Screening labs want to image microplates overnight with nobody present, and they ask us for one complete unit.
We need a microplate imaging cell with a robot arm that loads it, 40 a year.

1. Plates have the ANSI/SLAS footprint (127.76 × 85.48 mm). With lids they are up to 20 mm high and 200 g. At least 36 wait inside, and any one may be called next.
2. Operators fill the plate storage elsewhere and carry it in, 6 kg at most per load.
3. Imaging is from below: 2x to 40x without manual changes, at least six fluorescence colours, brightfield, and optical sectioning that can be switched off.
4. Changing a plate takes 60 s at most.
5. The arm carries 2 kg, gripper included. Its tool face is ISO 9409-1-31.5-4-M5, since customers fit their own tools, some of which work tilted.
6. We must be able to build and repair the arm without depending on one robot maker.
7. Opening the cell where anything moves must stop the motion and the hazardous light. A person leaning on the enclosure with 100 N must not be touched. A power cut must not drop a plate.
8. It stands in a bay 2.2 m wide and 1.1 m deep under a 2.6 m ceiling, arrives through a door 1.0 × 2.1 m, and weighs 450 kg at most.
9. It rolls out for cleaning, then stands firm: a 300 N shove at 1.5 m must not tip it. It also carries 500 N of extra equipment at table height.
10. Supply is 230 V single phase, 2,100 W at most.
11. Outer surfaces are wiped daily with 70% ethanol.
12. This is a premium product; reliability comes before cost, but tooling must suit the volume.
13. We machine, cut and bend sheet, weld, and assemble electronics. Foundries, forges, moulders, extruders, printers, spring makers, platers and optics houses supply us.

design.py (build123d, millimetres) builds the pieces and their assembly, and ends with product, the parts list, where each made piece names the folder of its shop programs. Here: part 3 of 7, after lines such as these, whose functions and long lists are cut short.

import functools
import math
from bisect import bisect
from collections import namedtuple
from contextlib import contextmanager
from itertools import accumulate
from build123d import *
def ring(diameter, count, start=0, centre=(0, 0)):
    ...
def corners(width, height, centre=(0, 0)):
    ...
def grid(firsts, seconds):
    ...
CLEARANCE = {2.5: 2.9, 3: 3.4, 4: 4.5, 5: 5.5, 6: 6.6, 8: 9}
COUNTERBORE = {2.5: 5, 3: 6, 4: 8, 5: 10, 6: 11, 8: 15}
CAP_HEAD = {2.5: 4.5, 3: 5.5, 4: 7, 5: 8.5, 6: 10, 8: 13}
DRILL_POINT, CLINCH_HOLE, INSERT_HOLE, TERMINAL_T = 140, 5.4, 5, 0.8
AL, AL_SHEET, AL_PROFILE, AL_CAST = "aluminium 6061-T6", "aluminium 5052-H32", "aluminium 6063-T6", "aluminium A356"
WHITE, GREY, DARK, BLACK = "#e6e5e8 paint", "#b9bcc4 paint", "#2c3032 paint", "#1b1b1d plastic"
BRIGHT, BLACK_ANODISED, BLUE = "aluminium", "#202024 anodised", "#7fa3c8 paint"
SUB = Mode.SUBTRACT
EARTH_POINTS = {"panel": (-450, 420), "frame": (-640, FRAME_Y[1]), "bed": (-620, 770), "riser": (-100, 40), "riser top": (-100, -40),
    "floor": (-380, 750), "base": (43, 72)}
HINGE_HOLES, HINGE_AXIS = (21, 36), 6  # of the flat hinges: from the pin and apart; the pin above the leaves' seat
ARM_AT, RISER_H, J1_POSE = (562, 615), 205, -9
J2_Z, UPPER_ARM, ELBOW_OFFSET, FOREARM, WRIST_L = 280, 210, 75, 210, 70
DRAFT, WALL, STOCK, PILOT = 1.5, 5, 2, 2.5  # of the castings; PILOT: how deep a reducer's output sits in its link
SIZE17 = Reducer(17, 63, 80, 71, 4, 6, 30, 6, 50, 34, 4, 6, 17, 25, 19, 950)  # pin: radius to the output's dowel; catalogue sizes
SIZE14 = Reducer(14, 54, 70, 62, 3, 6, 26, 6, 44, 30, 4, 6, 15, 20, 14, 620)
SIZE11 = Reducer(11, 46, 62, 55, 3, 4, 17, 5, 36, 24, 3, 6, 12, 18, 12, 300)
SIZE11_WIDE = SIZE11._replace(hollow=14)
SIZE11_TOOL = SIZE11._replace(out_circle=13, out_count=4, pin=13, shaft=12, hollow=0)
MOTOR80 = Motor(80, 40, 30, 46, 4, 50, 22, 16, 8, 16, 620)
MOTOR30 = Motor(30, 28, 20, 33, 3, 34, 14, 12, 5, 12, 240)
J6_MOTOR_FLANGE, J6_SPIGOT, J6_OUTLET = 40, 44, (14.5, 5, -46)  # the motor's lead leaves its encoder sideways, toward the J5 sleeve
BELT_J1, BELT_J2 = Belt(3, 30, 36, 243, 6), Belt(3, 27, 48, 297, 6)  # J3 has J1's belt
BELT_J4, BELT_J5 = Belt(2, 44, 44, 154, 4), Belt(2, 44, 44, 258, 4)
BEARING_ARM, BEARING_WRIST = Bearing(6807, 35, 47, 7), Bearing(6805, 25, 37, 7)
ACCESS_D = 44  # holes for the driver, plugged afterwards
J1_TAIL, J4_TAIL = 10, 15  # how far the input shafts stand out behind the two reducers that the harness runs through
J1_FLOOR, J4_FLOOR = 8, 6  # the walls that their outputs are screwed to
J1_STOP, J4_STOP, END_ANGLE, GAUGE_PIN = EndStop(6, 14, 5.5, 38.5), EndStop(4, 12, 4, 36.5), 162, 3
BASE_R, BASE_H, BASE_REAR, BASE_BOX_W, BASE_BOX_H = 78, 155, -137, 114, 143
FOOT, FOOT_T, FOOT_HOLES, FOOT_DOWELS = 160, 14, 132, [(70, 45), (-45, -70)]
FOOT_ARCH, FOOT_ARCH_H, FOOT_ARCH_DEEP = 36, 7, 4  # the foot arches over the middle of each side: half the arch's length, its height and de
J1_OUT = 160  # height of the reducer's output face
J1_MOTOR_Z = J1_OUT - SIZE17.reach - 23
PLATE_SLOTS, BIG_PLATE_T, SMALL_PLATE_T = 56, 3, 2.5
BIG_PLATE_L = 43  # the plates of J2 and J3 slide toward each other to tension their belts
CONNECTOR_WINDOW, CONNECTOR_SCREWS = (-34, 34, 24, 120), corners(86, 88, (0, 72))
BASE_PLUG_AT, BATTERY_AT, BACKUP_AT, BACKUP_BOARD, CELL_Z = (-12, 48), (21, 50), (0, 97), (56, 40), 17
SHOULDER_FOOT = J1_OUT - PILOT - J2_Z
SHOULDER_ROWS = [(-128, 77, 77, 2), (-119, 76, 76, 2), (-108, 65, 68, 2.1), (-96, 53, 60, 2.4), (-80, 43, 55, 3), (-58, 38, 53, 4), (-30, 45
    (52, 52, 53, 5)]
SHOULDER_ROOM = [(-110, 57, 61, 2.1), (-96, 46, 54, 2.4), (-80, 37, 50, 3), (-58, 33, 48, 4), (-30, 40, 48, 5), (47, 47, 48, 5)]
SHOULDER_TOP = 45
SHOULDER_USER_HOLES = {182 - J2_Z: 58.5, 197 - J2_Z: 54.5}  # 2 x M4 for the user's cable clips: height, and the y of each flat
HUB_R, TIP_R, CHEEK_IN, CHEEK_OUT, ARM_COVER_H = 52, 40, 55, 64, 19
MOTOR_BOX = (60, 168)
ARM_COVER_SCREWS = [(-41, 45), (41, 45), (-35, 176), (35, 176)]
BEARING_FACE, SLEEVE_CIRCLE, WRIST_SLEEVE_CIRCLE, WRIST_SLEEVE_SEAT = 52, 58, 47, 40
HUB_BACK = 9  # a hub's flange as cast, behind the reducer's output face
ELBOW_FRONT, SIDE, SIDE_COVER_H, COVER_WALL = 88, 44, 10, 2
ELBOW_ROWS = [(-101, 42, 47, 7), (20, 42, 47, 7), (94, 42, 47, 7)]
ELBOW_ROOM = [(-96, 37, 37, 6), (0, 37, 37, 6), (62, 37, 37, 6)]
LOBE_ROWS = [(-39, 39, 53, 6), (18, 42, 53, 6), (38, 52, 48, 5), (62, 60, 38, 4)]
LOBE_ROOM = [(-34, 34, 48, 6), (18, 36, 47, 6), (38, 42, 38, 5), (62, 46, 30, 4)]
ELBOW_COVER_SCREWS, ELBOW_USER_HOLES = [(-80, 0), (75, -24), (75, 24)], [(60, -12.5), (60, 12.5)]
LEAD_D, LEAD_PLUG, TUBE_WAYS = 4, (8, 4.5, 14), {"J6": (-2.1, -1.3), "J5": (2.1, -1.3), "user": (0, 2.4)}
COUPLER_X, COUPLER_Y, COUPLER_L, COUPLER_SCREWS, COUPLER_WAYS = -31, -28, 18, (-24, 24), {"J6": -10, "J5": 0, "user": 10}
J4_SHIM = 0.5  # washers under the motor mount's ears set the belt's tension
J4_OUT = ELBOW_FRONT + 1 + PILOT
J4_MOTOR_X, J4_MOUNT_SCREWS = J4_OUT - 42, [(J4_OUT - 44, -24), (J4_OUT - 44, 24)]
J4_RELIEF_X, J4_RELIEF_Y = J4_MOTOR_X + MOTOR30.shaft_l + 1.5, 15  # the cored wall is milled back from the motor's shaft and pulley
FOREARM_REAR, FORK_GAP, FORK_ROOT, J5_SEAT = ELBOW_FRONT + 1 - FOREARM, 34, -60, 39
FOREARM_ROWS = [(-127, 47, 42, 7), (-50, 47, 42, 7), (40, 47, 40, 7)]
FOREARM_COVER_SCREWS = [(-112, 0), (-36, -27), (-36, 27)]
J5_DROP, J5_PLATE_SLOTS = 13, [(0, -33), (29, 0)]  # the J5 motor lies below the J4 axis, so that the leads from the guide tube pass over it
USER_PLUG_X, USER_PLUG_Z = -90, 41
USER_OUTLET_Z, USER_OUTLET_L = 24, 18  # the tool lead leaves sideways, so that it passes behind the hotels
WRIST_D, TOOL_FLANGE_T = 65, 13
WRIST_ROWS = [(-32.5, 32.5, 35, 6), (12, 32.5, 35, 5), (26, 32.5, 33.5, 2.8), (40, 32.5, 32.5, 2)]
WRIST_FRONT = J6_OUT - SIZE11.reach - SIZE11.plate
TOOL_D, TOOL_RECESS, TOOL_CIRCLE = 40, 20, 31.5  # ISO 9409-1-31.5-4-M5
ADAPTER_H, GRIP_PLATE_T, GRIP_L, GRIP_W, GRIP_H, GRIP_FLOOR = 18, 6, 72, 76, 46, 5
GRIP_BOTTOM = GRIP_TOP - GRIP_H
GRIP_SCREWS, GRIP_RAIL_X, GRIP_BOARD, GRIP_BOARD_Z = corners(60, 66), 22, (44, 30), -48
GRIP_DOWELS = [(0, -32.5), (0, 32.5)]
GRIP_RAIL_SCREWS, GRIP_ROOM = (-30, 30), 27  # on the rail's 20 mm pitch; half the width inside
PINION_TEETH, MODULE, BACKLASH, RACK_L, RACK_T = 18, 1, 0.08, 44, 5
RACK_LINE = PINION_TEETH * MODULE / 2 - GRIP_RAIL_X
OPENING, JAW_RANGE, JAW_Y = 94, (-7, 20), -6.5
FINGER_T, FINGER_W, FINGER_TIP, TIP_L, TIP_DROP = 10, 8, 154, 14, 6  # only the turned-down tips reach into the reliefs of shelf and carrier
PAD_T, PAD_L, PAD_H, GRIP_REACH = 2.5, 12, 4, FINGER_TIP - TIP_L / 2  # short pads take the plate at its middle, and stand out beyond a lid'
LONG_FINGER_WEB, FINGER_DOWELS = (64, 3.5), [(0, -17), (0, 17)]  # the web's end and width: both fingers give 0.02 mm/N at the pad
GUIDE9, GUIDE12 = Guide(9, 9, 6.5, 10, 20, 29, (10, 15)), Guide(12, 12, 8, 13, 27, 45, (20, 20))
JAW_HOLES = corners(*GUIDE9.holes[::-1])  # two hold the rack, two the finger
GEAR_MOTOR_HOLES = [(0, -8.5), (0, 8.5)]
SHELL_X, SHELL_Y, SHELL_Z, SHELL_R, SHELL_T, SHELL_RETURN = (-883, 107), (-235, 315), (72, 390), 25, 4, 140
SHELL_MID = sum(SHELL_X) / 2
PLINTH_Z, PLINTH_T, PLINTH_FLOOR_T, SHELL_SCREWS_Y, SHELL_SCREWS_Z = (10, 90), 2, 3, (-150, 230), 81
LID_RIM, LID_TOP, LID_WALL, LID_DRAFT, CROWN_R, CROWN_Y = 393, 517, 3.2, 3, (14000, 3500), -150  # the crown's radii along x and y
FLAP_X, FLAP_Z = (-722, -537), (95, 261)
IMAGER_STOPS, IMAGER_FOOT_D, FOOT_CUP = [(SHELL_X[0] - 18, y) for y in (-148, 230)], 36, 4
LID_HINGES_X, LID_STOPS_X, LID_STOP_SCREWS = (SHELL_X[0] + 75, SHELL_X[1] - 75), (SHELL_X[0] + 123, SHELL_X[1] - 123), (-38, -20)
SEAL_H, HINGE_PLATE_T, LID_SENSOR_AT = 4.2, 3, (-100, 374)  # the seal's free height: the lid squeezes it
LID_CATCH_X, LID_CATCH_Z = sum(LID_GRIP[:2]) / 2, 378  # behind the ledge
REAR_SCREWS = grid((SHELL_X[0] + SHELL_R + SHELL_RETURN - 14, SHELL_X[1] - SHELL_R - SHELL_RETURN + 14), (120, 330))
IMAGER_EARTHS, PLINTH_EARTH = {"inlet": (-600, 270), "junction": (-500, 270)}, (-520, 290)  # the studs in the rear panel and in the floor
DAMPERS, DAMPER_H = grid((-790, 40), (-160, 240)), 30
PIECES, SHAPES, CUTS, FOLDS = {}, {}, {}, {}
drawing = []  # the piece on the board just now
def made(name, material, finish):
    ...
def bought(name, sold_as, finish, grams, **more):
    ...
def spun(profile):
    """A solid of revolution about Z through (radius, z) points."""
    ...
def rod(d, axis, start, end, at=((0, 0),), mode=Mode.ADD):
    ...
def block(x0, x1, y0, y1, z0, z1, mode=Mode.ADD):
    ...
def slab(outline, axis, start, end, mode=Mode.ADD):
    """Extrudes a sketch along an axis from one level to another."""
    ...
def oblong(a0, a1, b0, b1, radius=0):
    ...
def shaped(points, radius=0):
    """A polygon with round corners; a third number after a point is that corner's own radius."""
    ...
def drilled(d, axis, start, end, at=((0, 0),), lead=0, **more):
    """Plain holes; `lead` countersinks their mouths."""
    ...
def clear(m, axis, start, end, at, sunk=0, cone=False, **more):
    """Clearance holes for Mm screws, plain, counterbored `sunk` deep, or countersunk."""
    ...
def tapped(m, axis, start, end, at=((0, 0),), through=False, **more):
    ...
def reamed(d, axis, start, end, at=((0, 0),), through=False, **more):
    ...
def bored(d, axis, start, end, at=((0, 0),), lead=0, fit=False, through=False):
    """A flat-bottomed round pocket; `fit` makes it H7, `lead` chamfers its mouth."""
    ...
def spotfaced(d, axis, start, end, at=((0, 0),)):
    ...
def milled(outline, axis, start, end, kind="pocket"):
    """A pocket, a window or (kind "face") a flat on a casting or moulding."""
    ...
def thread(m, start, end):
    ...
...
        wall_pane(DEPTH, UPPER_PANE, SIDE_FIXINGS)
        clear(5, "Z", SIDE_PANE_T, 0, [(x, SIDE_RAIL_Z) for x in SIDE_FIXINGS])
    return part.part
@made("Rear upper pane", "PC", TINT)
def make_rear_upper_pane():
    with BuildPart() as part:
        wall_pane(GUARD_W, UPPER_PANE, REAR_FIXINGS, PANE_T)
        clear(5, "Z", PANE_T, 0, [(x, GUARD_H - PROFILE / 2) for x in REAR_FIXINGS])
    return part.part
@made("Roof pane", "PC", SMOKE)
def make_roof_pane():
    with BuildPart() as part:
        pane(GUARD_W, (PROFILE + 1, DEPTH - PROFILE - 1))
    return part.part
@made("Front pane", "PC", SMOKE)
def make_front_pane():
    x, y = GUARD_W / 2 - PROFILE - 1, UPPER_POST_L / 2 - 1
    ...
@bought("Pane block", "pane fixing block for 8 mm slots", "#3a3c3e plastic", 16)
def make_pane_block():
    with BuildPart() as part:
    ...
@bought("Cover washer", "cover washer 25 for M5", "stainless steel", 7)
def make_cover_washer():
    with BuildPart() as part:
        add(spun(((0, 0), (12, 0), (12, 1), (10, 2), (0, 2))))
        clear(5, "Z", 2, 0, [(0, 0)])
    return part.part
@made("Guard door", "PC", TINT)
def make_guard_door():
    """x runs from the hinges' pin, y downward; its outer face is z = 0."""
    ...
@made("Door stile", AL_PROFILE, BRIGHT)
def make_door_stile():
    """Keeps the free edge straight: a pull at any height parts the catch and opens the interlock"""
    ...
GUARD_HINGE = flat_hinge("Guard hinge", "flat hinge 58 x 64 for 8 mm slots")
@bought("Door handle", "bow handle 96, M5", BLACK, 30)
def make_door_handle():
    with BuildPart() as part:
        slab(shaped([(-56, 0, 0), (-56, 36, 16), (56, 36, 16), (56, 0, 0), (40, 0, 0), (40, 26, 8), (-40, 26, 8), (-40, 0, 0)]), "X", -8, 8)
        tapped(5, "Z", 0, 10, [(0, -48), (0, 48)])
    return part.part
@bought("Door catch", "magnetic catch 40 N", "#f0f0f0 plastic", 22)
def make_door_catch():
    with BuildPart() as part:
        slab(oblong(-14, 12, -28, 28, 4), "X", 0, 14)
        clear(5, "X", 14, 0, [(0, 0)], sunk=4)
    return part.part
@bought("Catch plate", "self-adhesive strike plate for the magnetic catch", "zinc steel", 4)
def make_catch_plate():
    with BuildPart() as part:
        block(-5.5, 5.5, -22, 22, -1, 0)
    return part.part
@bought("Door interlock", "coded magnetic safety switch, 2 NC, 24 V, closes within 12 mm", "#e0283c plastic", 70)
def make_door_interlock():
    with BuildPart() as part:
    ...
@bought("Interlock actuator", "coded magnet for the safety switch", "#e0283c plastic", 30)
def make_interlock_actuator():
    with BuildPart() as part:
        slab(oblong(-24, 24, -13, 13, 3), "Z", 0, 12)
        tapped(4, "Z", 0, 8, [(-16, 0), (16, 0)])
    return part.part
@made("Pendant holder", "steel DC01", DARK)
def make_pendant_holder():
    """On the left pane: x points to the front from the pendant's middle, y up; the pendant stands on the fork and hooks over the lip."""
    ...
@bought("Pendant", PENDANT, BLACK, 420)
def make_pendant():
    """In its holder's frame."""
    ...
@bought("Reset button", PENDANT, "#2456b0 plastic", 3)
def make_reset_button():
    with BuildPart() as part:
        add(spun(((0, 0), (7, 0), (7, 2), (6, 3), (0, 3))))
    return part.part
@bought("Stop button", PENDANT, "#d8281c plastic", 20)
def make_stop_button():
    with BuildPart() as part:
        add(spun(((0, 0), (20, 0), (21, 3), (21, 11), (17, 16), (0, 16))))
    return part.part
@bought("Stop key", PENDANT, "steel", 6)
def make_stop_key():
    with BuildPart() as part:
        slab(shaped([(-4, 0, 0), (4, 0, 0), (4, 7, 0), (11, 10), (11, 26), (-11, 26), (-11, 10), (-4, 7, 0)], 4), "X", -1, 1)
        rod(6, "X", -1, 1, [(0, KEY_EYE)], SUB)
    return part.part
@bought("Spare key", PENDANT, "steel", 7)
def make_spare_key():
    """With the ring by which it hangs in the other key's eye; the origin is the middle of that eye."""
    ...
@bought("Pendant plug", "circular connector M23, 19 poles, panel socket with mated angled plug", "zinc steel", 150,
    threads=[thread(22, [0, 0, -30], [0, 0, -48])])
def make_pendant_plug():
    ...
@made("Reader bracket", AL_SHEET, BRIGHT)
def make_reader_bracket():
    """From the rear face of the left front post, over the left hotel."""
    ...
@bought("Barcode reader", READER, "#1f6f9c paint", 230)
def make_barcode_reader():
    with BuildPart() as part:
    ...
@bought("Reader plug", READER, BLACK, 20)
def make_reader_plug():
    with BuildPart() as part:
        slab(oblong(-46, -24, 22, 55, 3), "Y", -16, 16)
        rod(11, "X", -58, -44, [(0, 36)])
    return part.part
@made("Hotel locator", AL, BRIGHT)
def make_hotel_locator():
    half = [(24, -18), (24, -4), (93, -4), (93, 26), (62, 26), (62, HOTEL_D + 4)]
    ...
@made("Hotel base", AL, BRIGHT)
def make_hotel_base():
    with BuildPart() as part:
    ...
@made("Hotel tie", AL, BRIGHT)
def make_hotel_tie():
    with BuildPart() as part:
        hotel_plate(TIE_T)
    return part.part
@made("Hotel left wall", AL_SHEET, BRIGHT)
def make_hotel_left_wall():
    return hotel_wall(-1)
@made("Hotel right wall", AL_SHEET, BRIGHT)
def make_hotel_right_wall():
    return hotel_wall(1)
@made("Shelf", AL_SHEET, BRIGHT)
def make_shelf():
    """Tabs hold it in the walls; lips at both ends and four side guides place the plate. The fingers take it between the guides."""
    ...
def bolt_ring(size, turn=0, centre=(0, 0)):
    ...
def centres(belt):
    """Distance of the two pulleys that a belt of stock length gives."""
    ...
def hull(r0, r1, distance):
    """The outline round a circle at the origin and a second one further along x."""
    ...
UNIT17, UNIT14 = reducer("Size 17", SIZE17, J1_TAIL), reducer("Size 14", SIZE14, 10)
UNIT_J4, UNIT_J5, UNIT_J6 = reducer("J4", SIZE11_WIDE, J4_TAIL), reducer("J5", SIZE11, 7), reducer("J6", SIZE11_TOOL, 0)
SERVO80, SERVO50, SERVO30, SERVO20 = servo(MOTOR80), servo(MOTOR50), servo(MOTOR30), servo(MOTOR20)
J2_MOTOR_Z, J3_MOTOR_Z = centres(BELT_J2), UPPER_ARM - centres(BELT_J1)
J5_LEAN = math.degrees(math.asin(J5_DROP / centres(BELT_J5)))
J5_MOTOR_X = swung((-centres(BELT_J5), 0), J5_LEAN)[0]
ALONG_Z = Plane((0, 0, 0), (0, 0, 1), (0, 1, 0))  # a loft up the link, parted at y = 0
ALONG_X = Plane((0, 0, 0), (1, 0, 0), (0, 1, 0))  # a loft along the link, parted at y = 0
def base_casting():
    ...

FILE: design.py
@made("Arm base", AL_CAST, WHITE)
def make_arm_base():
    pattern, core = base_casting()
    seat, ledge = J1_OUT - SIZE17.reach, [(-centres(BELT_J1), y * PLATE_SLOTS / 2) for y in (-1, 1)]
    with BuildPart() as part:
        add(pattern)
        add(core, mode=SUB)
        milled(oblong(-145, 88, -85, 85), "Z", -6, 0, "face")
        for side in (-1, 1):
            milled(oblong(-FOOT_ARCH, FOOT_ARCH, *sorted((side * (FOOT / 2 - FOOT_ARCH_DEEP), side * (FOOT / 2 + 10))), 6.5), "Z", 0, FOOT_ARCH_H)
        bored(SIZE17.flange + 12, "Z", seat - STOCK, seat)
        bored(SIZE17.body, "Z", seat, BASE_H + STOCK, lead=0.5, fit=True, through=True)
        tapped(SIZE17.screw, "Z", seat, seat + 10, bolt_ring(SIZE17))
        milled(oblong(ledge[0][0] - 11, ledge[0][0] + 11, -44, 44, 10.5), "Z", J1_MOTOR_Z + BIG_PLATE_T - STOCK, J1_MOTOR_Z + BIG_PLATE_T)
        tapped(4, "Z", J1_MOTOR_Z + BIG_PLATE_T, J1_MOTOR_Z + BIG_PLATE_T + 9, ledge)
        reamed(6, "Z", 0, 8, FOOT_DOWELS)
        milled(oblong(-80, 80, -80, 80), "Z", BASE_H + STOCK, BASE_H, "face")
        reamed(J1_STOP.pin - 0.02, "Z", BASE_H, BASE_H + J1_STOP.out - J1_STOP.length, [(J1_STOP.radius, 0)])
        spotfaced(18, "Z", FOOT_T + STOCK, FOOT_T, corners(FOOT_HOLES, FOOT_HOLES))
        clear(8, "Z", FOOT_T, 0, corners(FOOT_HOLES, FOOT_HOLES), behind=True)
        milled(oblong(-60, 60, -5, 146), "X", BASE_REAR - 6, BASE_REAR, "face")
        milled(oblong(*CONNECTOR_WINDOW, 8.5), "X", BASE_REAR, BASE_REAR + 13)
        tapped(4, "X", BASE_REAR, BASE_REAR + 13, CONNECTOR_SCREWS, through=True)
        tapped(5, "X", BASE_REAR, BASE_REAR + 13, [EARTH_POINTS["base"]], through=True)
    return part.part


def hub_core(size, out, bearing, face):
    """Takes the bosses of a driven hub out of a core, and adds its prints: the reducer's side is +y."""
    rod(size.body + 13, "Y", out - HUB_BACK, 70, mode=SUB)
    rod(bearing.outside + 12, "Y", bearing.width + 5 - face, -70, mode=SUB)
    rod(10, "Y", bearing.width + 5 - face, -70, [(SLEEVE_CIRCLE / 2 - 1, 0)], SUB)
    core_print(size.body - 1, "Y", out + PILOT + STOCK, face + 22)
    rod(size.hollow - 3, "Y", out - 12, out + 6)
    core_print(bearing.outside - 8, "Y", bearing.width + 8 - face, -face - 22)


def hub_cuts(size, out, bearing, face, floor, dowel_side, circle):
    """The seat of a reducer's output on the +y side; opposite, that of the second bearing, and the hole for the gauge pin."""
    bored(size.body + 3, "Y", face + 3, out + PILOT)
    bored(size.out, "Y", out + PILOT, out, lead=0.5, fit=True)
    drilled(size.hollow, "Y", out, out - 10)
    clear(size.out_screw, "Y", out - floor, out, ring(size.out_circle, size.out_count, 90), tag="output", behind=True)
    reamed(size.out_screw, "Y", out, out - floor, [(dowel_side * size.pin, 0)], through=True)
    bored(circle + 2 * GAUGE_PIN, "Y", -face - 3, -face)
    bored(bearing.outside - 0.02, "Y", -face, bearing.width - face, lead=0.5, fit=True)  # N7
    bored(bearing.outside - 4, "Y", bearing.width - face, bearing.width + 6 - face)
    reamed(GAUGE_PIN, "Y", -face, 5 - face, [(circle / 2, 0)])
    spotfaced(size.out_circle + COUNTERBORE[size.out_screw], "Y", out - 10, out - floor)


def end_groove(stop, middle):
    """The groove that a stop pin runs in; at the joint's zero the pin stands at the angle `middle`."""
    with BuildSketch(mode=Mode.PRIVATE) as sketch:
        with BuildLine(mode=Mode.PRIVATE):
            way = CenterArc((0, 0), stop.radius, middle - END_ANGLE, 2 * END_ANGLE)
        SlotArc(way, stop.pin + 1)
    return sketch.sketch


@functools.cache
def shoulder_casting():
    with BuildPart() as pattern:
        add(body(SHOULDER_ROWS, end=(52, "z"), at=ALONG_Z))
        drafted_end("Z", SHOULDER_FOOT - 4, -1, "Y")
    with BuildPart() as core:
        add(body(SHOULDER_ROOM, end=(47, "z"), at=ALONG_Z))
        block(-60, 60, -60, 60, SHOULDER_TOP - 6, 60, SUB)
        for z, flat in SHOULDER_USER_HOLES.items():
            rod(11, "Y", flat - 11, 70, [(0, z)], SUB)
        hub_core(SIZE17, CHEEK_OUT - SIZE17.reach, BEARING_ARM, BEARING_FACE)
    return pattern.part, core.part


@made("Shoulder", AL_CAST, WHITE)
def make_shoulder():
    pattern, core = shoulder_casting()
    out, floor = SHOULDER_FOOT + PILOT, SHOULDER_FOOT + PILOT + J1_FLOOR
    with BuildPart() as part:
        add(pattern)
        add(core, mode=SUB)
        milled(oblong(-80, 80, -80, 80), "Z", SHOULDER_FOOT - 4, SHOULDER_FOOT, "face")
        bored(SIZE17.out, "Z", SHOULDER_FOOT, out, lead=0.5, fit=True)
        drilled(SIZE17.hollow, "Z", out, floor + 3)
        clear(SIZE17.out_screw, "Z", floor, out, ring(SIZE17.out_circle, SIZE17.out_count), tag="J1", behind=True)
        reamed(SIZE17.out_screw, "Z", out, floor, [(0, -SIZE17.pin)], through=True)
        milled(end_groove(J1_STOP, 0), "Z", SHOULDER_FOOT, SHOULDER_FOOT + 3.5)
        hub_cuts(SIZE17, CHEEK_OUT - SIZE17.reach, BEARING_ARM, BEARING_FACE, 7, -1, SLEEVE_CIRCLE)
        for z, flat in SHOULDER_USER_HOLES.items():
            spotfaced(8, "Y", flat + 6, flat, [(0, z)])
            tapped(4, "Y", flat, flat - 6, [(0, z)])
        bored(ACCESS_D + 6, "Z", 53, SHOULDER_TOP)
        bored(ACCESS_D, "Z", SHOULDER_TOP, SHOULDER_TOP - 7, lead=0.5)
        spotfaced(SIZE17.out_circle + 8, "Z", floor + 3, floor)
    return part.part


def arm_outline(inset=0):
    return Rot(0, 0, 90) * hull(HUB_R - inset, TIP_R - inset, UPPER_ARM)


def motor_box(inset=0):
    low, high, wide, narrow = MOTOR_BOX[0] + inset, MOTOR_BOX[1] - inset, 47 - inset, 40 - inset
    return shaped([(0, low - 0.5, 0), (wide, low + 1, 38 - inset), (narrow, high - 1, 17 - inset), (0, high + 0.3, 0),
        (-narrow, high - 1, 17 - inset), (-wide, low + 1, 38 - inset)])


@functools.cache
def upper_arm_casting():
    lean, outer = 60 * math.tan(math.radians(1.1)), CHEEK_OUT + STOCK + 1
    with BuildPart() as pattern:
        slab(arm_outline(), "Y", -outer - 1, outer + 1)
        with BuildPart(mode=Mode.INTERSECT):
            for s in (-1, 1):
                cheek = [(0, CHEEK_IN), (60, CHEEK_IN + lean), (60, outer - lean), (0, outer), (-60, outer - lean), (-60, CHEEK_IN + lean)]
                slab(shaped([(x, s * y) for x, y in cheek]), "Z", -60, UPPER_ARM + 50)
        slab(motor_box(), "Y", -CHEEK_IN - 3, CHEEK_IN + 3)
    with BuildPart() as core:
        slab(motor_box(WALL), "Y", -CHEEK_IN, CHEEK_IN)
        for side, z in grid((-1, 1), (J2_MOTOR_Z, J3_MOTOR_Z)):
            core_print(38, "Y", side * (CHEEK_IN - 1), side * (outer + 20), (0, z))
    return pattern.part, core.part


@made("Upper arm", AL_CAST, WHITE)
def make_upper_arm():
    pattern, core = upper_arm_casting()
    with BuildPart() as part:
        add(pattern)
        add(core, mode=SUB)
        for side in (-1, 1):
            face, back = side * CHEEK_OUT, side * (CHEEK_IN - 0.5)
            milled(oblong(-55, 55, -55, UPPER_ARM + 43), "Y", side * (CHEEK_OUT + 3.5), face, "face")
            milled(oblong(-21.5, 21.5, J2_MOTOR_Z - 22.5, J3_MOTOR_Z + 22.5, 6.5), "Y", face, back)
            tapped(3, "Y", face, back, ARM_COVER_SCREWS, through=True)
            for size, z in ((SIZE17, 0), (SIZE14, UPPER_ARM)):
                bored(size.body if side > 0 else BEARING_ARM.outside + 1, "Y", face, back, [(0, z)], lead=0.5, fit=True, through=True)
                tapped(size.screw if side > 0 else 3, "Y", face, back,
                    bolt_ring(size, 90, (0, z)) if side > 0 else ring(SLEEVE_CIRCLE, 4, 45, (0, z)), through=True)
        reamed(GAUGE_PIN, "Y", -CHEEK_OUT, 0.5 - CHEEK_IN, [(SLEEVE_CIRCLE / 2, z) for z in (0, UPPER_ARM)], through=True)
        tapped(4, "Y", CHEEK_OUT, CHEEK_IN - 0.5, grid((-PLATE_SLOTS / 2, PLATE_SLOTS / 2), (J2_MOTOR_Z, J3_MOTOR_Z)), through=True)
    return part.part


@functools.cache
def elbow_casting():
    axis = Plane(Pos(0, 0, ELBOW_OFFSET) * ALONG_X.location)
    with BuildPart() as pattern:
        add(body(ELBOW_ROWS, start=(42, "z"), at=axis))
        add(body(LOBE_ROWS, start=(39, "z"), at=ALONG_Z))
        drafted_end("X", ELBOW_FRONT + 3.5, 1, "Y")
    with BuildPart() as core:
        add(body(LOBE_ROOM, start=(34, "z"), at=ALONG_Z))
        hub_core(SIZE14, CHEEK_OUT - SIZE14.reach, BEARING_ARM, BEARING_FACE)
        add(body(ELBOW_ROOM, start=(37, "z"), at=axis))
        rod(30, "X", 55, 75, [(0, ELBOW_OFFSET)])
        core_print(SIZE11.flange - 3, "X", J4_OUT - SIZE11.reach - SIZE11.plate + STOCK, ELBOW_FRONT + 25, (0, ELBOW_OFFSET))
    return pattern.part, core.part


@made("Elbow", AL_CAST, GREY)
def make_elbow():
    pattern, core = elbow_casting()
    axis, seat = (0, ELBOW_OFFSET), J4_OUT - SIZE11.reach - SIZE11.plate
    raised = lambda points: [(x, z + ELBOW_OFFSET) for x, z in points]
    with BuildPart() as part:
        add(pattern)
        add(core, mode=SUB)
        for side in (-1, 1):
            milled(oblong(-125, 115, ELBOW_OFFSET - 34, ELBOW_OFFSET + 60, 10.5), "Y", side * 50, side * SIDE)
            milled(oblong(-55, 61.5, ELBOW_OFFSET - 19, ELBOW_OFFSET + 19, 6.5), "Y", side * SIDE, side * 33)
            tapped(3, "Y", side * SIDE, side * (SIDE - 6), raised(ELBOW_COVER_SCREWS))
        milled(oblong(J4_RELIEF_X - 20, J4_RELIEF_X, ELBOW_OFFSET - 19, ELBOW_OFFSET + 19, 6.5), "Y", SIDE, J4_RELIEF_Y)
        tapped(3, "Y", SIDE, 33, raised(J4_MOUNT_SCREWS), through=True)
        tapped(3, "Y", -SIDE, -33, raised([(COUPLER_X, z) for z in COUPLER_SCREWS]), through=True)
        tapped(4, "Z", ELBOW_OFFSET + 42, ELBOW_OFFSET + 33, ELBOW_USER_HOLES, through=True)
        hub_cuts(SIZE14, CHEEK_OUT - SIZE14.reach, BEARING_ARM, BEARING_FACE, 7, 1, SLEEVE_CIRCLE)
        milled(oblong(-50, 50, ELBOW_OFFSET - 45, ELBOW_OFFSET + 45), "X", ELBOW_FRONT + 4, ELBOW_FRONT, "face")
        bored(SIZE11.flange, "X", ELBOW_FRONT, seat, [axis], lead=0.5, fit=True)
        bored(34, "X", seat, 61, [axis])
        reamed(J4_STOP.pin - 0.02, "X", ELBOW_FRONT, ELBOW_FRONT + J4_STOP.out - J4_STOP.length, [(0, ELBOW_OFFSET - J4_STOP.radius)])
        tapped(SIZE11.screw, "X", seat, 61, bolt_ring(SIZE11, centre=axis), through=True)
    return part.part


@functools.cache
def forearm_casting():
    with BuildPart() as pattern:
        add(body(FOREARM_ROWS, end=(40, "y")))
        drafted_end("X", FOREARM_REAR - 3.5, -1, "Z")
        gap = oblong(FORK_ROOT, 60, -FORK_GAP, FORK_GAP, 5)
        for way in (-1, 1):
            extrude(gap, 45, dir=(0, 0, way), taper=-1.1, mode=SUB)
    with BuildPart() as core:
        slab(oblong(-34, 34, -35, 35, 12), "X", FOREARM_REAR + 10, FORK_ROOT - 7)
        fillet(core.faces().filter_by(Axis.X).edges(), 3)
        for side in (-1, 1):
            core_print(27, "Y", side * 33, side * (SIDE + 24), (J5_MOTOR_X, 0))
    return pattern.part, core.part


@made("Forearm", AL_CAST, GREY)
def make_forearm():
    pattern, core = forearm_casting()
    motor, out = J5_MOTOR_X, FOREARM_REAR + PILOT
    with BuildPart() as part:
        add(pattern)
        add(core, mode=SUB)
        for side in (-1, 1):
            milled(oblong(-128, 43, -45, 45), "Y", side * 48, side * SIDE, "face")
            tapped(3, "Y", side * SIDE, side * (SIDE - 6), FOREARM_COVER_SCREWS)
            milled(oblong(motor - 16, motor + 16, -15.5 - J5_DROP, 15.5, 4.5), "Y", side * SIDE, side * 31)
        bored(SIZE11.flange + 1, "Y", SIDE, J5_SEAT)
        bored(SIZE11.body, "Y", J5_SEAT, FORK_GAP - 0.5, lead=0.5, fit=True, through=True)
        tapped(SIZE11.screw, "Y", J5_SEAT, FORK_GAP - 0.5, bolt_ring(SIZE11, J5_LEAN), through=True)
        milled(oblong(motor - 20, motor + 38, -18.5 - J5_DROP, 40 - J5_DROP, 6.5), "Y", SIDE, J5_SEAT)
        tapped(3, "Y", J5_SEAT, 33, [(motor + x, -y - J5_DROP) for x, y in J5_PLATE_SLOTS], through=True)
        bored(WRIST_SLEEVE_CIRCLE + 10, "Y", -SIDE, -WRIST_SLEEVE_SEAT)  # the sleeve is sunk, which leaves the J6 branch room under the cover
        bored(BEARING_WRIST.outside + 1, "Y", -WRIST_SLEEVE_SEAT, 0.5 - FORK_GAP, lead=0.5, fit=True, through=True)
        tapped(3, "Y", -WRIST_SLEEVE_SEAT, 0.5 - FORK_GAP, ring(WRIST_SLEEVE_CIRCLE, 4, 45), through=True)
        reamed(GAUGE_PIN, "Y", -WRIST_SLEEVE_SEAT, 0.5 - FORK_GAP, [(WRIST_SLEEVE_CIRCLE / 2, 0)], through=True)
        milled(oblong(-50, 50, -45, 45), "X", FOREARM_REAR - 4, FOREARM_REAR, "face")
        bored(SIZE11.out, "X", FOREARM_REAR, out, lead=0.5, fit=True)
        drilled(SIZE11_WIDE.hollow, "X", out, out + 8)
        clear(SIZE11.out_screw, "X", out + J4_FLOOR, out, ring(SIZE11.out_circle, SIZE11.out_count), tag="output", behind=True)
        reamed(SIZE11.out_screw, "X", out, out + J4_FLOOR, [(0, SIZE11.pin)], through=True)
        milled(end_groove(J4_STOP, -90), "X", FOREARM_REAR, FOREARM_REAR + 3.5)
        spotfaced(ACCESS_D + 6, "X", FORK_ROOT + 1, FORK_ROOT - 2)
        spotfaced(ACCESS_D, "X", FORK_ROOT - 2, FORK_ROOT - 8)
        spotfaced(32, "X", out + 8, out + J4_FLOOR)
        spotfaced(26, "Z", USER_PLUG_Z + 2, USER_PLUG_Z, [(USER_PLUG_X, 0)])
        tapped(16, "Z", USER_PLUG_Z, 34, [(USER_PLUG_X, 0)], through=True)
    return part.part


@functools.cache
def wrist_casting():
    with BuildPart() as pattern:
        add(body(WRIST_ROWS, start=(32.5, "z"), at=ALONG_X))
        drafted_end("X", WRIST_FRONT + 3, 1, "Y")
    with BuildPart() as core:
        slab(shaped([(26, -19, 3), (26, 19, 3), (10, 27, 10), (-27, 27, 25), (-27, -27, 25), (10, -27, 10)]), "Y", -21, J5_SEAT - SIZE11.reach - 7)
        fillet(core.faces().filter_by(Axis.Y).edges(), 2)
        core_print(SIZE11.body - 1, "Y", J5_SEAT - SIZE11.reach + PILOT + STOCK, 45)
        rod(9, "Y", 10, 28)
        core_print(BEARING_WRIST.outside - 8, "Y", -18, -45)
        core_print(37, "X", 20, WRIST_FRONT + 13)
    return pattern.part, core.part


@made("Wrist", AL_CAST, GREY)
def make_wrist():
    pattern, core = wrist_casting()
    with BuildPart() as part:
        add(pattern)
        add(core, mode=SUB)
        for side in (-1, 1):
            milled(oblong(-35, 40, -35, 35), "Y", side * 36, side * WRIST_D / 2, "face")
        hub_cuts(SIZE11, J5_SEAT - SIZE11.reach, BEARING_WRIST, WRIST_D / 2, 5, 1, WRIST_SLEEVE_CIRCLE)
        milled(oblong(-36, 36, -36, 36), "X", WRIST_FRONT + 3.5, WRIST_FRONT, "face")
        bored(J6_SPIGOT, "X", WRIST_FRONT, WRIST_FRONT - PILOT - 0.5, lead=0.5, fit=True)
        bored(J6_MOTOR_FLANGE + 1, "X", WRIST_FRONT - PILOT - 0.5, WRIST_FRONT - 10)
        tapped(SIZE11.screw, "X", WRIST_FRONT, WRIST_FRONT - 6.5, bolt_ring(SIZE11))
    return part.part


# ======== Arm: covers, plates and turned pieces


def cover(outline, height, edge, screws):
    """A domed cover on z = 0, with a counterbored pillar for each screw; outline(inset) gives its plan."""
    with BuildPart() as part:
        slab(outline(0), "Z", 0, height)
        fillet(part.edges().group_by(Axis.Z)[-1], edge)
        with BuildPart(mode=SUB) as room:
            slab(outline(COVER_WALL), "Z", 0, height - COVER_WALL)
            fillet(room.edges().group_by(Axis.Z)[-1], edge - COVER_WALL)
            rod(10, "Z", 0, height, screws, SUB)
        clear(3, "Z", height, 0, screws, sunk=height - 5)
    return part.part


@made("Upper arm cover", "PA12", WHITE)
def make_upper_arm_cover():
    return cover(lambda inset: arm_outline(1.5 + inset), ARM_COVER_H, 11, ARM_COVER_SCREWS)


@made("Elbow cover", "PA12", GREY)
def make_elbow_cover():
    plan = lambda i: shaped([(-93 + i, i - 33, 32 - i), (86 - i, i - 33, 9 - i), (86 - i, 33 - i, 9 - i), (-93 + i, 33 - i, 32 - i)])
    return cover(plan, SIDE_COVER_H, 7, ELBOW_COVER_SCREWS)


@made("Forearm cover", "PA12", GREY)
def make_forearm_cover():
    plan = lambda i: shaped([(-119 + i, i - 34, 9 - i), (35 - i, i - 34, 33 - i), (35 - i, 34 - i, 33 - i), (-119 + i, 34 - i, 9 - i)])
    return cover(plan, SIDE_COVER_H, 7, FOREARM_COVER_SCREWS)


def motor_plate(motor, plan, slots, thickness, m):
    """Slots along x set the belt's tension."""
    with BuildPart() as part:
        with BuildSketch() as outline:
            add(plan)
            Circle(motor.pilot / 2 + 0.15, mode=SUB)
            with Locations(*slots):
                SlotCenterToCenter(3, CLEARANCE[m], mode=SUB)
        sheet(outline.sketch, thickness)
        clear(motor.screw, "Z", thickness, 0, ring(motor.circle, 2, 45), tag="motor")
        clear(m, "Z", thickness, 0, slots, tag="front")
        clear(m, "Z", 0, thickness, slots, tag="rear")
    return part.part


@made("Large motor plate", "stainless steel 304", "stainless steel")
def make_large_motor_plate():
    half = PLATE_SLOTS / 2
    return motor_plate(MOTOR80, oblong(-BIG_PLATE_L / 2, BIG_PLATE_L / 2, -half - 6, half + 6, 6), [(0, half), (0, -half)], BIG_PLATE_T, 4)


@made("Small motor plate", "stainless steel 304", "stainless steel")
def make_small_motor_plate():
    (_, top), (nose, _) = J5_PLATE_SLOTS
    plan = shaped([(-17.5, 17.5), (-17.5, top - 5), (8, top - 5), (nose + 7, -6), (nose + 7, 6), (17.5, 17.5)], 6)
    return motor_plate(MOTOR30, plan, J5_PLATE_SLOTS, SMALL_PLATE_T, 3)


@made("J4 motor mount", AL, BRIGHT)
def make_j4_motor_mount():
    ear = SIDE + J4_SHIM - centres(BELT_J4)
    with BuildPart() as part:
        slab(shaped([(-16, -18), (ear, -18, 0), (ear, -28), (ear + 4, -28), (ear + 4, -20, 0), (17, -17), (17, 17), (ear + 4, 20, 0), (ear + 4, 28),
            (ear, 28), (ear, 18, 0), (-16, 18)], 1), "Z", -7, 3)
        block(-20, 20, -15, 15, -7, 0, SUB)
        drilled(MOTOR30.pilot, "Z", 3, 0)
        clear(MOTOR30.screw, "Z", 3, 0, ring(MOTOR30.circle, 2, 45), tag="motor")
        clear(3, "X", ear + 4, ear, [(z, x - J4_MOTOR_X) for x, z in J4_MOUNT_SCREWS], tag="front")
    return part.part

def turned(outside, inside=()):
    """A turned blank about Z from its outer and inner (radius, z) contours, both with z rising."""
    inside = inside or ((0, outside[0][1]), (0, outside[-1][1]))
    add(spun((*outside, *inside[::-1])))
    CUTS[drawing[-1]].append(dict(kind="turn", outside=outside, inside=inside))


def sleeve(bearing, cheek, face, circle):
    """Carries the second bearing, with the harness running through; z = 0 bears on the cheek."""
    r = bearing.bore / 2 - 0.007  # g6: the inner ring floats on it, and the reducer's bearing alone locates the link
    pilot, rim, tip, way = bearing.outside / 2 + 0.49, circle / 2 + 4.5, cheek - face + bearing.width, bearing.bore / 2 - 3.5
    land, shoulder = min(8, cheek - face - 2), cheek - face - 0.3
    with BuildPart() as part:
        outside = ((rim - 0.5, -4), (rim, -3.5), (rim, 0), (pilot, 0), (pilot, land - 0.5), (pilot - 0.5, land), (r + 1.5, land), (r + 1.5, shoulder),
            (r, shoulder), (r, tip - 0.5), (r - 0.5, tip))
        turned(outside, ((way + 0.5, -4), (way, -3.5), (way, tip - 0.5), (way + 0.5, tip)))
        clear(3, "Z", -4, 0, ring(circle, 4, 45))
        drilled(GAUGE_PIN + 0.5, "Z", -4, 0, [(circle / 2, 0)])
    return part.part


@made("Arm bearing sleeve", "steel C45", "blackened steel")
def make_arm_bearing_sleeve():
    return sleeve(BEARING_ARM, CHEEK_OUT, BEARING_FACE, SLEEVE_CIRCLE)


@made("Wrist bearing sleeve", "steel C45", "blackened steel")
def make_wrist_bearing_sleeve():
    return sleeve(BEARING_WRIST, WRIST_SLEEVE_SEAT, WRIST_D / 2, WRIST_SLEEVE_CIRCLE)


def guide_tube(size, tail, floor):
    """Turns with the link, and keeps the harness off the reducer's fast input shaft; z = 0 bears on the link's floor"""
    seat, r, way = size.hollow / 2 - 0.025, size.hollow / 2 - 0.5, size.hollow / 2 - 1.5
    end = -floor - size.reach - size.plate - tail - 3
    with BuildPart() as part:
        outside = ((r - 0.2, end), (r, end + 0.2), (r, -floor), (seat, 0.5 - floor), (seat, 0), (seat + 1.8, 0), (seat + 1.8, 1.8), (seat + 1.6, 2))
        turned(outside, ((way + 0.5, end), (way, end + 0.8), (way, 1), (way + 1, 2)))
    return part.part


@made("J1 guide tube", AL, BRIGHT)
def make_j1_guide_tube():
    return guide_tube(SIZE17, J1_TAIL, J1_FLOOR)


@made("J4 guide tube", AL, BRIGHT)
def make_j4_guide_tube():
    return guide_tube(SIZE11_WIDE, J4_TAIL, J4_FLOOR)


@made("Wrist cap", AL, BRIGHT)
def make_wrist_cap():
    r, skirt, body_r = WRIST_D / 2, SIZE11.flange / 2 + 0.1, SIZE11.body / 2 + 0.1
    with BuildPart() as part:
        turned(((r, -4.5), (r, 14.5), (r - 1.5, 16)),
            ((skirt + 0.3, -4.5), (skirt, -4.2), (skirt, 0), (body_r, 0), (body_r, 13.5), (TOOL_D / 2 + 0.5, 13.5), (TOOL_D / 2 + 0.5, 16)))
        clear(3, "Z", 16, 0, bolt_ring(SIZE11), sunk=6)
        reamed(GAUGE_PIN, "Z", 16, 11, [(SIZE11.circle / 2, 0)])  # in line with the flange's dowel hole at J6 = 0
    return part.part


@made("Tool flange", "stainless steel 303", "stainless steel")
def make_tool_flange():
    r, pilot, recess, t = TOOL_D / 2, SIZE11.out / 2, TOOL_RECESS / 2, TOOL_FLANGE_T
    with BuildPart() as part:
        turned(((r - 0.3, -PILOT), (r, 0.3 - PILOT), (r, t - 0.5), (r - 0.5, t)),
            ((pilot + 0.3, -PILOT), (pilot, 0.3 - PILOT), (pilot, 0), (3, 0), (3, t - 6), (recess, t - 6), (recess, t - 0.5), (recess + 0.5, t)))
        clear(3, "Z", t - 6, 0, ring(SIZE11_TOOL.out_circle, 4))
        tapped(5, "Z", t, t - 8, ring(TOOL_CIRCLE, 4, 45))
        reamed(5, "Z", t, t - 7, [(TOOL_CIRCLE / 2, 0)])
        reamed(SIZE11_TOOL.out_screw, "Z", 0, 4.5, [(0, SIZE11_TOOL.pin)])
    return part.part


@made("Connector plate", AL_SHEET, BRIGHT)
def make_connector_plate():
    with BuildPart() as part:
        sheet(oblong(-49, 49, 16, 128, 6), 3)
        clear(4, "Z", 0, 3, CONNECTOR_SCREWS)
        drilled(CLEARANCE[5], "Z", 3, 0, [EARTH_POINTS["base"]])
        drilled(28.4, "Z", 3, 0, [BASE_PLUG_AT])
        clear(3, "Z", 0, 3, corners(27, 27, BASE_PLUG_AT), tag="plug")
        clear(3, "Z", 0, 3, [(BATTERY_AT[0], BATTERY_AT[1] + z) for z in (-15, 15)], tag="battery")
        clear(3, "Z", 0, 3, board_holes(BACKUP_BOARD, BACKUP_AT), tag="board")
    return part.part


def board_holes(size, centre=(0, 0)):
    small = size[1] <= 40
    return [(centre[0] + s * (size[0] / 2 - 4.5), centre[1]) for s in (-1, 1)] if small else corners(size[0] - 9, size[1] - 9, centre)


def bare_board(size):
    with BuildPart() as part:
        slab(oblong(-size[0] / 2, size[0] / 2, -size[1] / 2, size[1] / 2, 2), "Z", 0, 1.6)
        drilled(3.2, "Z", 1.6, 0, board_holes(size), screw=3)
    return part.part


@made("Backup board", "FR4", "#1f6b3a plastic")
def make_backup_board():
    return bare_board(BACKUP_BOARD)


@bought("Base connector", "circular connector, 68 poles, flanged socket with mated plug", "#3b3f42 paint", 260)
def make_base_connector():
    with BuildPart() as part:
        slab(oblong(-17, 17, -17, 17, 3), "Z", 0, 4)
        rod(28, "Z", 10, -12)
        rod(28, "Z", -12, -40)
        rod(20, "Z", -40, -55)
        tapped(3, "Z", 0, 4, corners(27, 27), through=True)
    return part.part


COUPLER = "feed-through connector, 3 ways of 12 poles, 250 V 2 A, with keyed latching plugs 8 x 4.5"


def plug_section(play=0):
    """In y and z; the cut corner keys it."""
    y, z = LEAD_PLUG[0] / 2 + play, LEAD_PLUG[1] / 2 + play
    return shaped([(-y, -z), (y, -z), (y, z - 1), (y - 1, z), (-y, z)])


@bought("Harness coupler", COUPLER, "#e8e4d4 plastic", 14)
def make_harness_coupler():
    """About its middle way; its flange lies on the elbow's side, under the cover."""
    half, wall = COUPLER_L / 2, -SIDE - COUPLER_Y
    with BuildPart() as part:
        block(-half, half, wall, 6, -15, 15)
        slab(oblong(-half, half, COUPLER_SCREWS[0] - 4, COUPLER_SCREWS[1] + 4, 4), "Y", wall - 2.5, wall)
        for s, z in grid((-1, 1), COUPLER_WAYS.values()):
            slab(Pos(0, z) * plug_section(0.05), "X", s * half, s * (half - 4), SUB)
        clear(3, "Y", wall - 2.5, wall, [(0, z) for z in COUPLER_SCREWS])
    return part.part


@bought("Harness plug", COUPLER, BLACK, 1)
def make_harness_plug():
    with BuildPart() as part:
        slab(plug_section(), "X", -LEAD_PLUG[2] / 2, LEAD_PLUG[2] / 2)
    return part.part


@bought("Battery clip", "spring clip for a 17 mm cell", BLACK, 6)
def make_battery_clip():
    with BuildPart() as part:
        slab(oblong(-10, 10, -19, 19, 2), "Z", 0, CELL_Z + 3)
        rod(17.05, "Y", -17, 17, [(0, CELL_Z)], SUB)
        tapped(3, "Z", 0, 6, [(0, -15), (0, 15)])
    return part.part


@bought("Encoder battery", "primary lithium cell 2/3 A, 3.6 V 2.1 Ah, with leads and plug", "#5b3f8c plastic", 17)
def make_encoder_battery():
    with BuildPart() as part:
        rod(17, "Y", -16.75, 16.75)
    return part.part


@bought("Blanking plug", f"rubber blanking plug for a {ACCESS_D} mm hole", "grey rubber", 6)
def make_blanking_plug():
    r = ACCESS_D / 2
    with BuildPart() as part:
        add(spun(((0, 0), (r - 1.5, 0), (r - 1.5, -5), (r - 0.5, -5), (r + 0.3, -4), (r + 0.3, 0), (r + 2.5, 0), (r + 2, 1.5), (0, 1.5))))
    return part.part


@bought("User plug", "circular connector M16, 10 poles, socket with mated plug, side outlet", "#34323c plastic", 45,
    threads=[thread(16, [0, 0, 0], [0, 0, -6])])
def make_user_plug():
    with BuildPart() as part:
        add(spun(((0, -6), (8, -6), (8, 0), (12, 0), (12, 4), (14, 4), (14, 36), (8, 42), (0, 42))))
        with Locations(Pos(0, 0, USER_OUTLET_Z) * Rot(-90, 0, 0)):
            Cylinder(5, USER_OUTLET_L, align=(Align.CENTER, Align.CENTER, Align.MIN))
    return part.part



RISER_FOOT, RISER_FOOT_T, RISER_HEAD_T, RISER_TUBE, RISER_WALL = 240, 12, 14, 110, 5
RISER_TUBE_L = RISER_H - RISER_FOOT_T - RISER_HEAD_T
RISER_BOLTS = corners(RISER_FOOT - 40, RISER_FOOT - 40)
RISER_FACING = 1  # the arm's seat is milled flat after welding


@made("Riser foot", "mild steel S235", DARK)
def make_riser_foot():
    with BuildPart() as part:
        sheet(oblong(-RISER_FOOT / 2, RISER_FOOT / 2, -RISER_FOOT / 2, RISER_FOOT / 2, 12), RISER_FOOT_T)
        drilled(80, "Z", RISER_FOOT_T, 0)
        clear(8, "Z", RISER_FOOT_T, 0, RISER_BOLTS)
        tapped(5, "Z", RISER_FOOT_T, 0, [EARTH_POINTS["riser"], EARTH_POINTS["riser top"]], through=True)
    return part.part


@made("Riser column", "mild steel S235", DARK)
def make_riser_column():
    with BuildPart() as part:
        with BuildSketch():
            RectangleRounded(RISER_TUBE, RISER_TUBE, 2 * RISER_WALL)
            RectangleRounded(RISER_TUBE - 2 * RISER_WALL, RISER_TUBE - 2 * RISER_WALL, RISER_WALL, mode=SUB)
        extrude(amount=RISER_TUBE_L)
    return part.part


@made("Riser head", "mild steel S235", DARK)
def make_riser_head():
    with BuildPart() as part:
        sheet(shaped([(82, -82), (82, 82), (-82, 82), (-138, 58), (-138, -58), (-82, -82)], 12), RISER_HEAD_T + RISER_FACING)
        milled(oblong(-140, 84, -84, 84), "Z", RISER_HEAD_T + RISER_FACING, RISER_HEAD_T, "face")
        tapped(8, "Z", RISER_HEAD_T, 0, corners(FOOT_HOLES, FOOT_HOLES), through=True)
        reamed(5.98, "Z", RISER_HEAD_T, RISER_HEAD_T - 9, FOOT_DOWELS)
        drilled(12, "Z", RISER_HEAD_T, 0, [(-centres(BELT_J1), s * PLATE_SLOTS / 2) for s in (-1, 1)])  # a long key reaches J1's motor plate
    return part.part


# ======== Gripper


@made("Gripper adapter", AL, BLACK_ANODISED)
def make_gripper_adapter():
    pilot = TOOL_RECESS / 2 - 0.015
    with BuildPart() as part:
        low = -ADAPTER_H
        turned(((pilot - 0.5, low - 3), (pilot, low - 2.5), (pilot, low), (24.5, low), (25, low + 0.5), (25, -0.5), (24.5, 0), (pilot, 0), (pilot, 2),
            (pilot - 0.5, 2.5)))
        drilled(CLEARANCE[5], "Z", 0, low, ring(TOOL_CIRCLE, 4, 45))
        reamed(4.98, "Z", 0, low, [(TOOL_CIRCLE / 2, 0)], through=True)  # one dowel clocks flange, adapter and plate
    return part.part


@made("Gripper plate", AL, BRIGHT)
def make_gripper_plate():
    with BuildPart() as part:
        slab(oblong(-GRIP_L / 2, GRIP_L / 2, -GRIP_W / 2, GRIP_W / 2, 5), "Z", 0, GRIP_PLATE_T)
        bored(TOOL_RECESS, "Z", GRIP_PLATE_T, 0, lead=0.5, fit=True, through=True)
        clear(5, "Z", 0, GRIP_PLATE_T, ring(TOOL_CIRCLE, 4, 45), behind=True)
        tapped(3, "Z", GRIP_PLATE_T, 0, GRIP_SCREWS, through=True)
        reamed(5, "Z", GRIP_PLATE_T, 0, [(TOOL_CIRCLE / 2, 0)], through=True)
        reamed(3, "Z", GRIP_PLATE_T, 0, GRIP_DOWELS, through=True)
    return part.part


def grip_stops():
    reach = (JAW_RANGE[1] - JAW_RANGE[0] + GUIDE9.length + CAP_HEAD[3]) / 2
    return corners(2 * GRIP_RAIL_X - 16, 2 * reach)


@made("Gripper body", AL, BLACK_ANODISED)
def make_gripper_body():
    x, y = GRIP_L / 2, GRIP_W / 2
    with BuildPart() as part:
        slab(oblong(-x, x, -y, y, 5), "Z", -14.5, GRIP_H)
        block(3 - x, x - 3, -y, y, -14.5, 0, SUB)
        slab(oblong(3 - x, x - 3, -GRIP_ROOM, GRIP_ROOM, 6.5), "Z", GRIP_FLOOR, GRIP_H, SUB)
        drilled(8, "Z", 0, GRIP_FLOOR)
        clear(2.5, "Z", 0, GRIP_FLOOR, GEAR_MOTOR_HOLES, tag="motor")
        clear(3, "Z", 0, GRIP_H, GRIP_SCREWS, behind=True)
        tapped(3, "Z", 0, 6, grid((-GRIP_RAIL_X, GRIP_RAIL_X), GRIP_RAIL_SCREWS))
        tapped(3, "Z", 0, 6, grip_stops())
        reamed(2.98, "Z", GRIP_H, GRIP_H - 6, GRIP_DOWELS)
        clear(3, "X", x, x - 3, board_holes(GRIP_BOARD, (0, GRIP_BOARD_Z - GRIP_BOTTOM)), tag="board")
        drilled(9, "Y", y, GRIP_ROOM, [(-15, GRIP_H - 12)])
    return part.part


@made("Gripper board", "FR4", "#1f6b3a plastic")
def make_gripper_board():
    return bare_board(GRIP_BOARD)


def gear_outline(teeth, module, backlash):
    """An involute spur gear with a tooth on +x."""
    pitch_r, angle = teeth * module / 2, math.radians(20)
    base_r, tip_r, root_r = pitch_r * math.cos(angle), pitch_r + module, pitch_r - 1.25 * module
    involute = lambda r: math.tan(math.acos(base_r / r)) - math.acos(base_r / r)
    half = lambda r: math.degrees((math.pi * module / 2 - backlash) / (2 * pitch_r) + involute(pitch_r) - involute(max(r, base_r)))
    at = lambda r, degrees: (r * math.cos(math.radians(degrees)), r * math.sin(math.radians(degrees)))
    radii = [base_r + (tip_r - base_r) * k / 4 for k in range(5)]
    with BuildSketch(mode=Mode.PRIVATE) as sketch:
        with BuildLine():
            for middle in (360 * k / teeth for k in range(teeth)):
                Line(at(root_r, middle - half(root_r)), at(base_r, middle - half(base_r)))
                Spline(*[at(r, middle - half(r)) for r in radii])
                Line(at(tip_r, middle - half(tip_r)), at(tip_r, middle + half(tip_r)))
                Spline(*[at(r, middle + half(r)) for r in radii[::-1]])
                Polyline(at(base_r, middle + half(base_r)), at(root_r, middle + half(root_r)), at(root_r, middle + 360 / teeth - half(root_r)))
        make_face()
    return sketch.sketch


@made("Gripper pinion", "brass C360", "brass")
def make_gripper_pinion():
    tip = MODULE * (PINION_TEETH + 2) / 2
    with BuildPart() as part:
        turned(((tip, 0), (tip, RACK_T), (6, RACK_T), (6, 10.5), (5.5, 11)), ((2, 0), (2, 11)))
        with BuildPart(mode=SUB):
            rod(3 * tip, "Z", 0, RACK_T)
            slab(gear_outline(PINION_TEETH, MODULE, BACKLASH), "Z", 0, RACK_T, SUB)
        tapped(3, "X", 6, 1.2, [(0, 8)], through=True)
    return part.part


@made("Jaw rack", "steel C45", "blackened steel")
def make_jaw_rack():
    """About its carriage's middle; the teeth face the pinion at -x."""
    line, step_y, flank = RACK_LINE, math.pi * MODULE, math.tan(math.radians(20))
    width = lambda depth: step_y / 4 + BACKLASH / 2 - depth * flank
    gap = [(line - 1.5, -width(-1.5)), (line + 1.25, -width(1.25)), (line + 1.25, width(1.25)), (line - 1.5, width(-1.5))]
    with BuildPart() as part:
        block(line - MODULE, 10.6, -RACK_L / 2, RACK_L / 2, 0, RACK_T)
        with BuildSketch():
            with Locations(*[(0, k * step_y - JAW_Y) for k in range(-9, 6)]):
                add(shaped(gap))
        extrude(amount=RACK_T, mode=SUB)
        drilled(CLEARANCE[3], "Z", 0, RACK_T, JAW_HOLES[1:3])
        clear(3, "Z", 0, RACK_T, JAW_HOLES[::3], cone=True)
        reamed(2.98, "Z", 0, RACK_T, FINGER_DOWELS, through=True)
    return part.part


def finger(jaw_x):
    """Runs out from its carriage, then forward beside the plate; the gripping edge faces the plate. Drawn for the jaw at jaw_x."""
    inner, tip, side = OPENING / 2 + PAD_T - JAW_Y, FINGER_TIP - jaw_x, math.copysign(1, jaw_x)
    end, wide = LONG_FINGER_WEB[0] - jaw_x, LONG_FINGER_WEB[1]
    web = [(11.5, inner - wide, 8), (end, inner - wide, 8), (end + 10, inner, 8)] if side < 0 else [(11.5, inner, 8)]
    points = [(-11.5, -21), (11.5, -21), *web, (tip, inner, 0), (tip, inner + FINGER_W, 0), (-11.5, inner + FINGER_W, 12)]
    with BuildPart() as part:
        slab(shaped([(p[0], side * p[1], *p[2:]) for p in points], 4), "Z", 0, FINGER_T)
        block(tip - TIP_L, tip, *sorted((side * inner, side * (inner + FINGER_W))), -TIP_DROP, 0)
        clear(3, "Z", 0, FINGER_T, JAW_HOLES[1:3])
        reamed(3, "Z", FINGER_T, 0, FINGER_DOWELS, through=True)
    return part.part


@made("Left finger", AL, BRIGHT)
def make_left_finger():
    return finger(GRIP_RAIL_X)


@made("Right finger", AL, BRIGHT)
def make_right_finger():
    return finger(-GRIP_RAIL_X)


@made("Finger pad", "rubber NBR", "black rubber")
def make_finger_pad():
    with BuildPart() as part:
        sheet(oblong(-PAD_L / 2, PAD_L / 2, 0, PAD_H), PAD_T)
    return part.part

@functools.cache
def guide(size, length, screws):
    """A miniature profile rail along x on z = 0, and its carriage."""
    sold_as, w = f"miniature linear guide MGN{size.size}, rail {length} long, with its carriages", size.rail_w / 2
    section_of = lambda gap: shaped([(-w - gap, 0), (w + gap, 0), *((s * (w + gap - dent), size.rail_h - z) for s, dent, z in
        ((1, 0, 3 + gap), (1, 1, 2), (1, 0, 1 - gap), (1, 0, -gap), (-1, 0, -gap), (-1, 0, 1 - gap), (-1, 1, 2), (-1, 0, 3 + gap)))])

    @bought(f"Rail {size.size}x{length}", sold_as, "stainless steel", round(0.0045 * size.size**2 * length))
    def rail():
        with BuildPart() as part:
            slab(section_of(0), "X", -length / 2, length / 2)
            clear(3, "Z", size.rail_h, 0, [(x, 0) for x in screws], sunk=3.5)
        return part.part

    @bought(f"Carriage {size.size}x{length}", sold_as, "stainless steel", round(0.04 * size.width * size.length))
    def carriage():
        with BuildPart() as part:
            block(-size.length / 2, size.length / 2, -size.width / 2, size.width / 2, size.size / 4, size.height)
            slab(section_of(0.04), "X", -size.length, size.length, SUB)
            tapped(3, "Z", size.height, size.height - 4, corners(*size.holes))
        return part.part

    return rail, carriage


GEAR_MOTOR = "DC gear motor 24 V 3 W, self-locking gearhead 0.3 N m, 22 across, with encoder"


@bought("Gear motor", GEAR_MOTOR, "zinc steel", 65)
def make_gear_motor():
    with BuildPart() as part:
        rod(22, "Z", 0, -34)
        rod(4.06, "Z", 0, -10, mode=SUB)
        tapped(2.5, "Z", 0, -5, GEAR_MOTOR_HOLES)
    return part.part


@bought("Gear motor shaft", GEAR_MOTOR, "steel", 3)
def make_gear_motor_shaft():
    with BuildPart() as part:
        rod(4, "Z", -9.95, 20)
        block(1.5, 3, -3, 3, 6, 20, SUB)
    return part.part


# ======== Imager: plinth, shell, lid, ledge and hood


def wrap(inset, levels, thickness, rear):
    """A wall round the imager's plan, bent from one strip that ends at the rear with two legs."""
    r, half = SHELL_R - inset - thickness, (levels[1] - levels[0]) / 2
    x, side = (SHELL_X[1] - SHELL_X[0]) / 2 - SHELL_R, SHELL_Y[1] - SHELL_Y[0] - 2 * SHELL_R
    front = sheet(oblong(-x, x, -half, half), thickness, r, Plane((SHELL_MID, SHELL_Y[0] + inset, sum(levels) / 2), (1, 0, 0), (0, 1, 0)))
    for s in (-1, 1):
        band(front, (s * x, -s * half), (s * x, s * half), (side, rear or x - 0.25), r)


def shell_plan(inset=0):
    return oblong(SHELL_X[0] + inset, SHELL_X[1] - inset, SHELL_Y[0] + inset, SHELL_Y[1] - inset, SHELL_R - inset)


@made("Plinth wall", "steel DC01", DARK)
def make_plinth_wall():
    with BuildPart() as part:
        wrap(SHELL_T, PLINTH_Z, PLINTH_T, None)
        for x, s in zip(SHELL_X, (1, -1)):
            drilled(CLINCH_HOLE, "X", x + s * SHELL_T, x + s * (SHELL_T + PLINTH_T), [(y, SHELL_SCREWS_Z) for y in SHELL_SCREWS_Y])
    return part.part


@made("Plinth floor", "steel DC01", DARK)
def make_plinth_floor():
    with BuildPart() as part:
        with BuildSketch() as outline:
            add(shell_plan(SHELL_T + PLINTH_T))
            with Locations((SHELL_MID, 40)), GridLocations(140, 20, 4, 6):
                SlotOverall(110, 8, mode=SUB)
        sheet(outline.sketch, PLINTH_FLOOR_T)
        drilled(CLEARANCE[6], "Z", PLINTH_FLOOR_T, 0, DAMPERS)
        clear(5, "Z", 0, PLINTH_FLOOR_T, [PLINTH_EARTH], tag="earth")
    return part.part


@bought("Imager foot", "hard rubber foot 40 x 14 with stud M6", "black rubber", 28, threads=[thread(6, [0, 0, 0], [0, 0, 11])])
def make_imager_foot():
    r, low = IMAGER_FOOT_D / 2, -PLINTH_Z[0] - FOOT_CUP
    with BuildPart() as part:
        add(spun(((0, low), (r - 1, low), (r, low + 1), (r, -PLINTH_Z[0]), (20, 0), (3, 0), (3, 11), (0, 11))))
    return part.part


@bought("Damper", "vibration mount 40 x 30, M6 both ends", "black rubber", 60)
def make_damper():
    with BuildPart() as part:
        add(spun(((0, 0), (20, 0), (20, 3), (17, DAMPER_H / 2), (20, DAMPER_H - 3), (20, DAMPER_H), (0, DAMPER_H))))
        tapped(6, "Z", 0, 11)
        tapped(6, "Z", DAMPER_H, DAMPER_H - 12)
    return part.part


@made("Imager stop", AL, BRIGHT)
def make_imager_stop():
    with BuildPart() as part:
        slab(oblong(-22, 22, -14, 14, 3), "Z", 0, 20)
        clear(6, "Z", 20, 0, [(0, 0)])
    return part.part


@made("Imager shell", "ABS", WHITE)
def make_imager_shell():
    with BuildPart() as part:
        wrap(0, SHELL_Z, SHELL_T, SHELL_RETURN)
        slab(oblong(*FLAP_X, *FLAP_Z, 10), "Y", SHELL_Y[0], SHELL_Y[0] + SHELL_T, SUB)
        for x, s in zip(SHELL_X, (1, -1)):
            clear(4, "X", x, x + s * SHELL_T, [(y, SHELL_SCREWS_Z) for y in SHELL_SCREWS_Y])
        clear(4, "Y", SHELL_Y[1], SHELL_Y[1] - SHELL_T, REAR_SCREWS, tag="rear")
        drilled(CLEARANCE[5], "Y", SHELL_Y[1], SHELL_Y[1] - SHELL_T, lid_hinge_holes(-1))
        clear(4, "Y", SHELL_Y[1] - SHELL_T, SHELL_Y[1], grid(LID_STOPS_X, [LID_RIM - 1.5 + z for z in LID_STOP_SCREWS]), tag="stops")
        clear(3, "X", SHELL_X[0], SHELL_X[0] + SHELL_T, [(LID_SENSOR_AT[0] + y, LID_SENSOR_AT[1]) for y in (-10, 10)], tag="sensor")
        clear(3, "Y", SHELL_Y[0], SHELL_Y[0] + SHELL_T, [(LID_CATCH_X + x, LID_CATCH_Z) for x in (-15, 15)], cone=True, tag="catch")
    return part.part


HINGE_LEAN = HINGE_AXIS * math.sin(math.radians(LID_DRAFT))  # the leaf on the drafted wall sits lower by so much


def lid_hinge_holes(side):
    level = LID_RIM - 1.5 + side * HINGE_HOLES[0] - (side > 0) * HINGE_LEAN
    return [(x + s * HINGE_HOLES[1] / 2, level) for x in LID_HINGES_X for s in (-1, 1)]
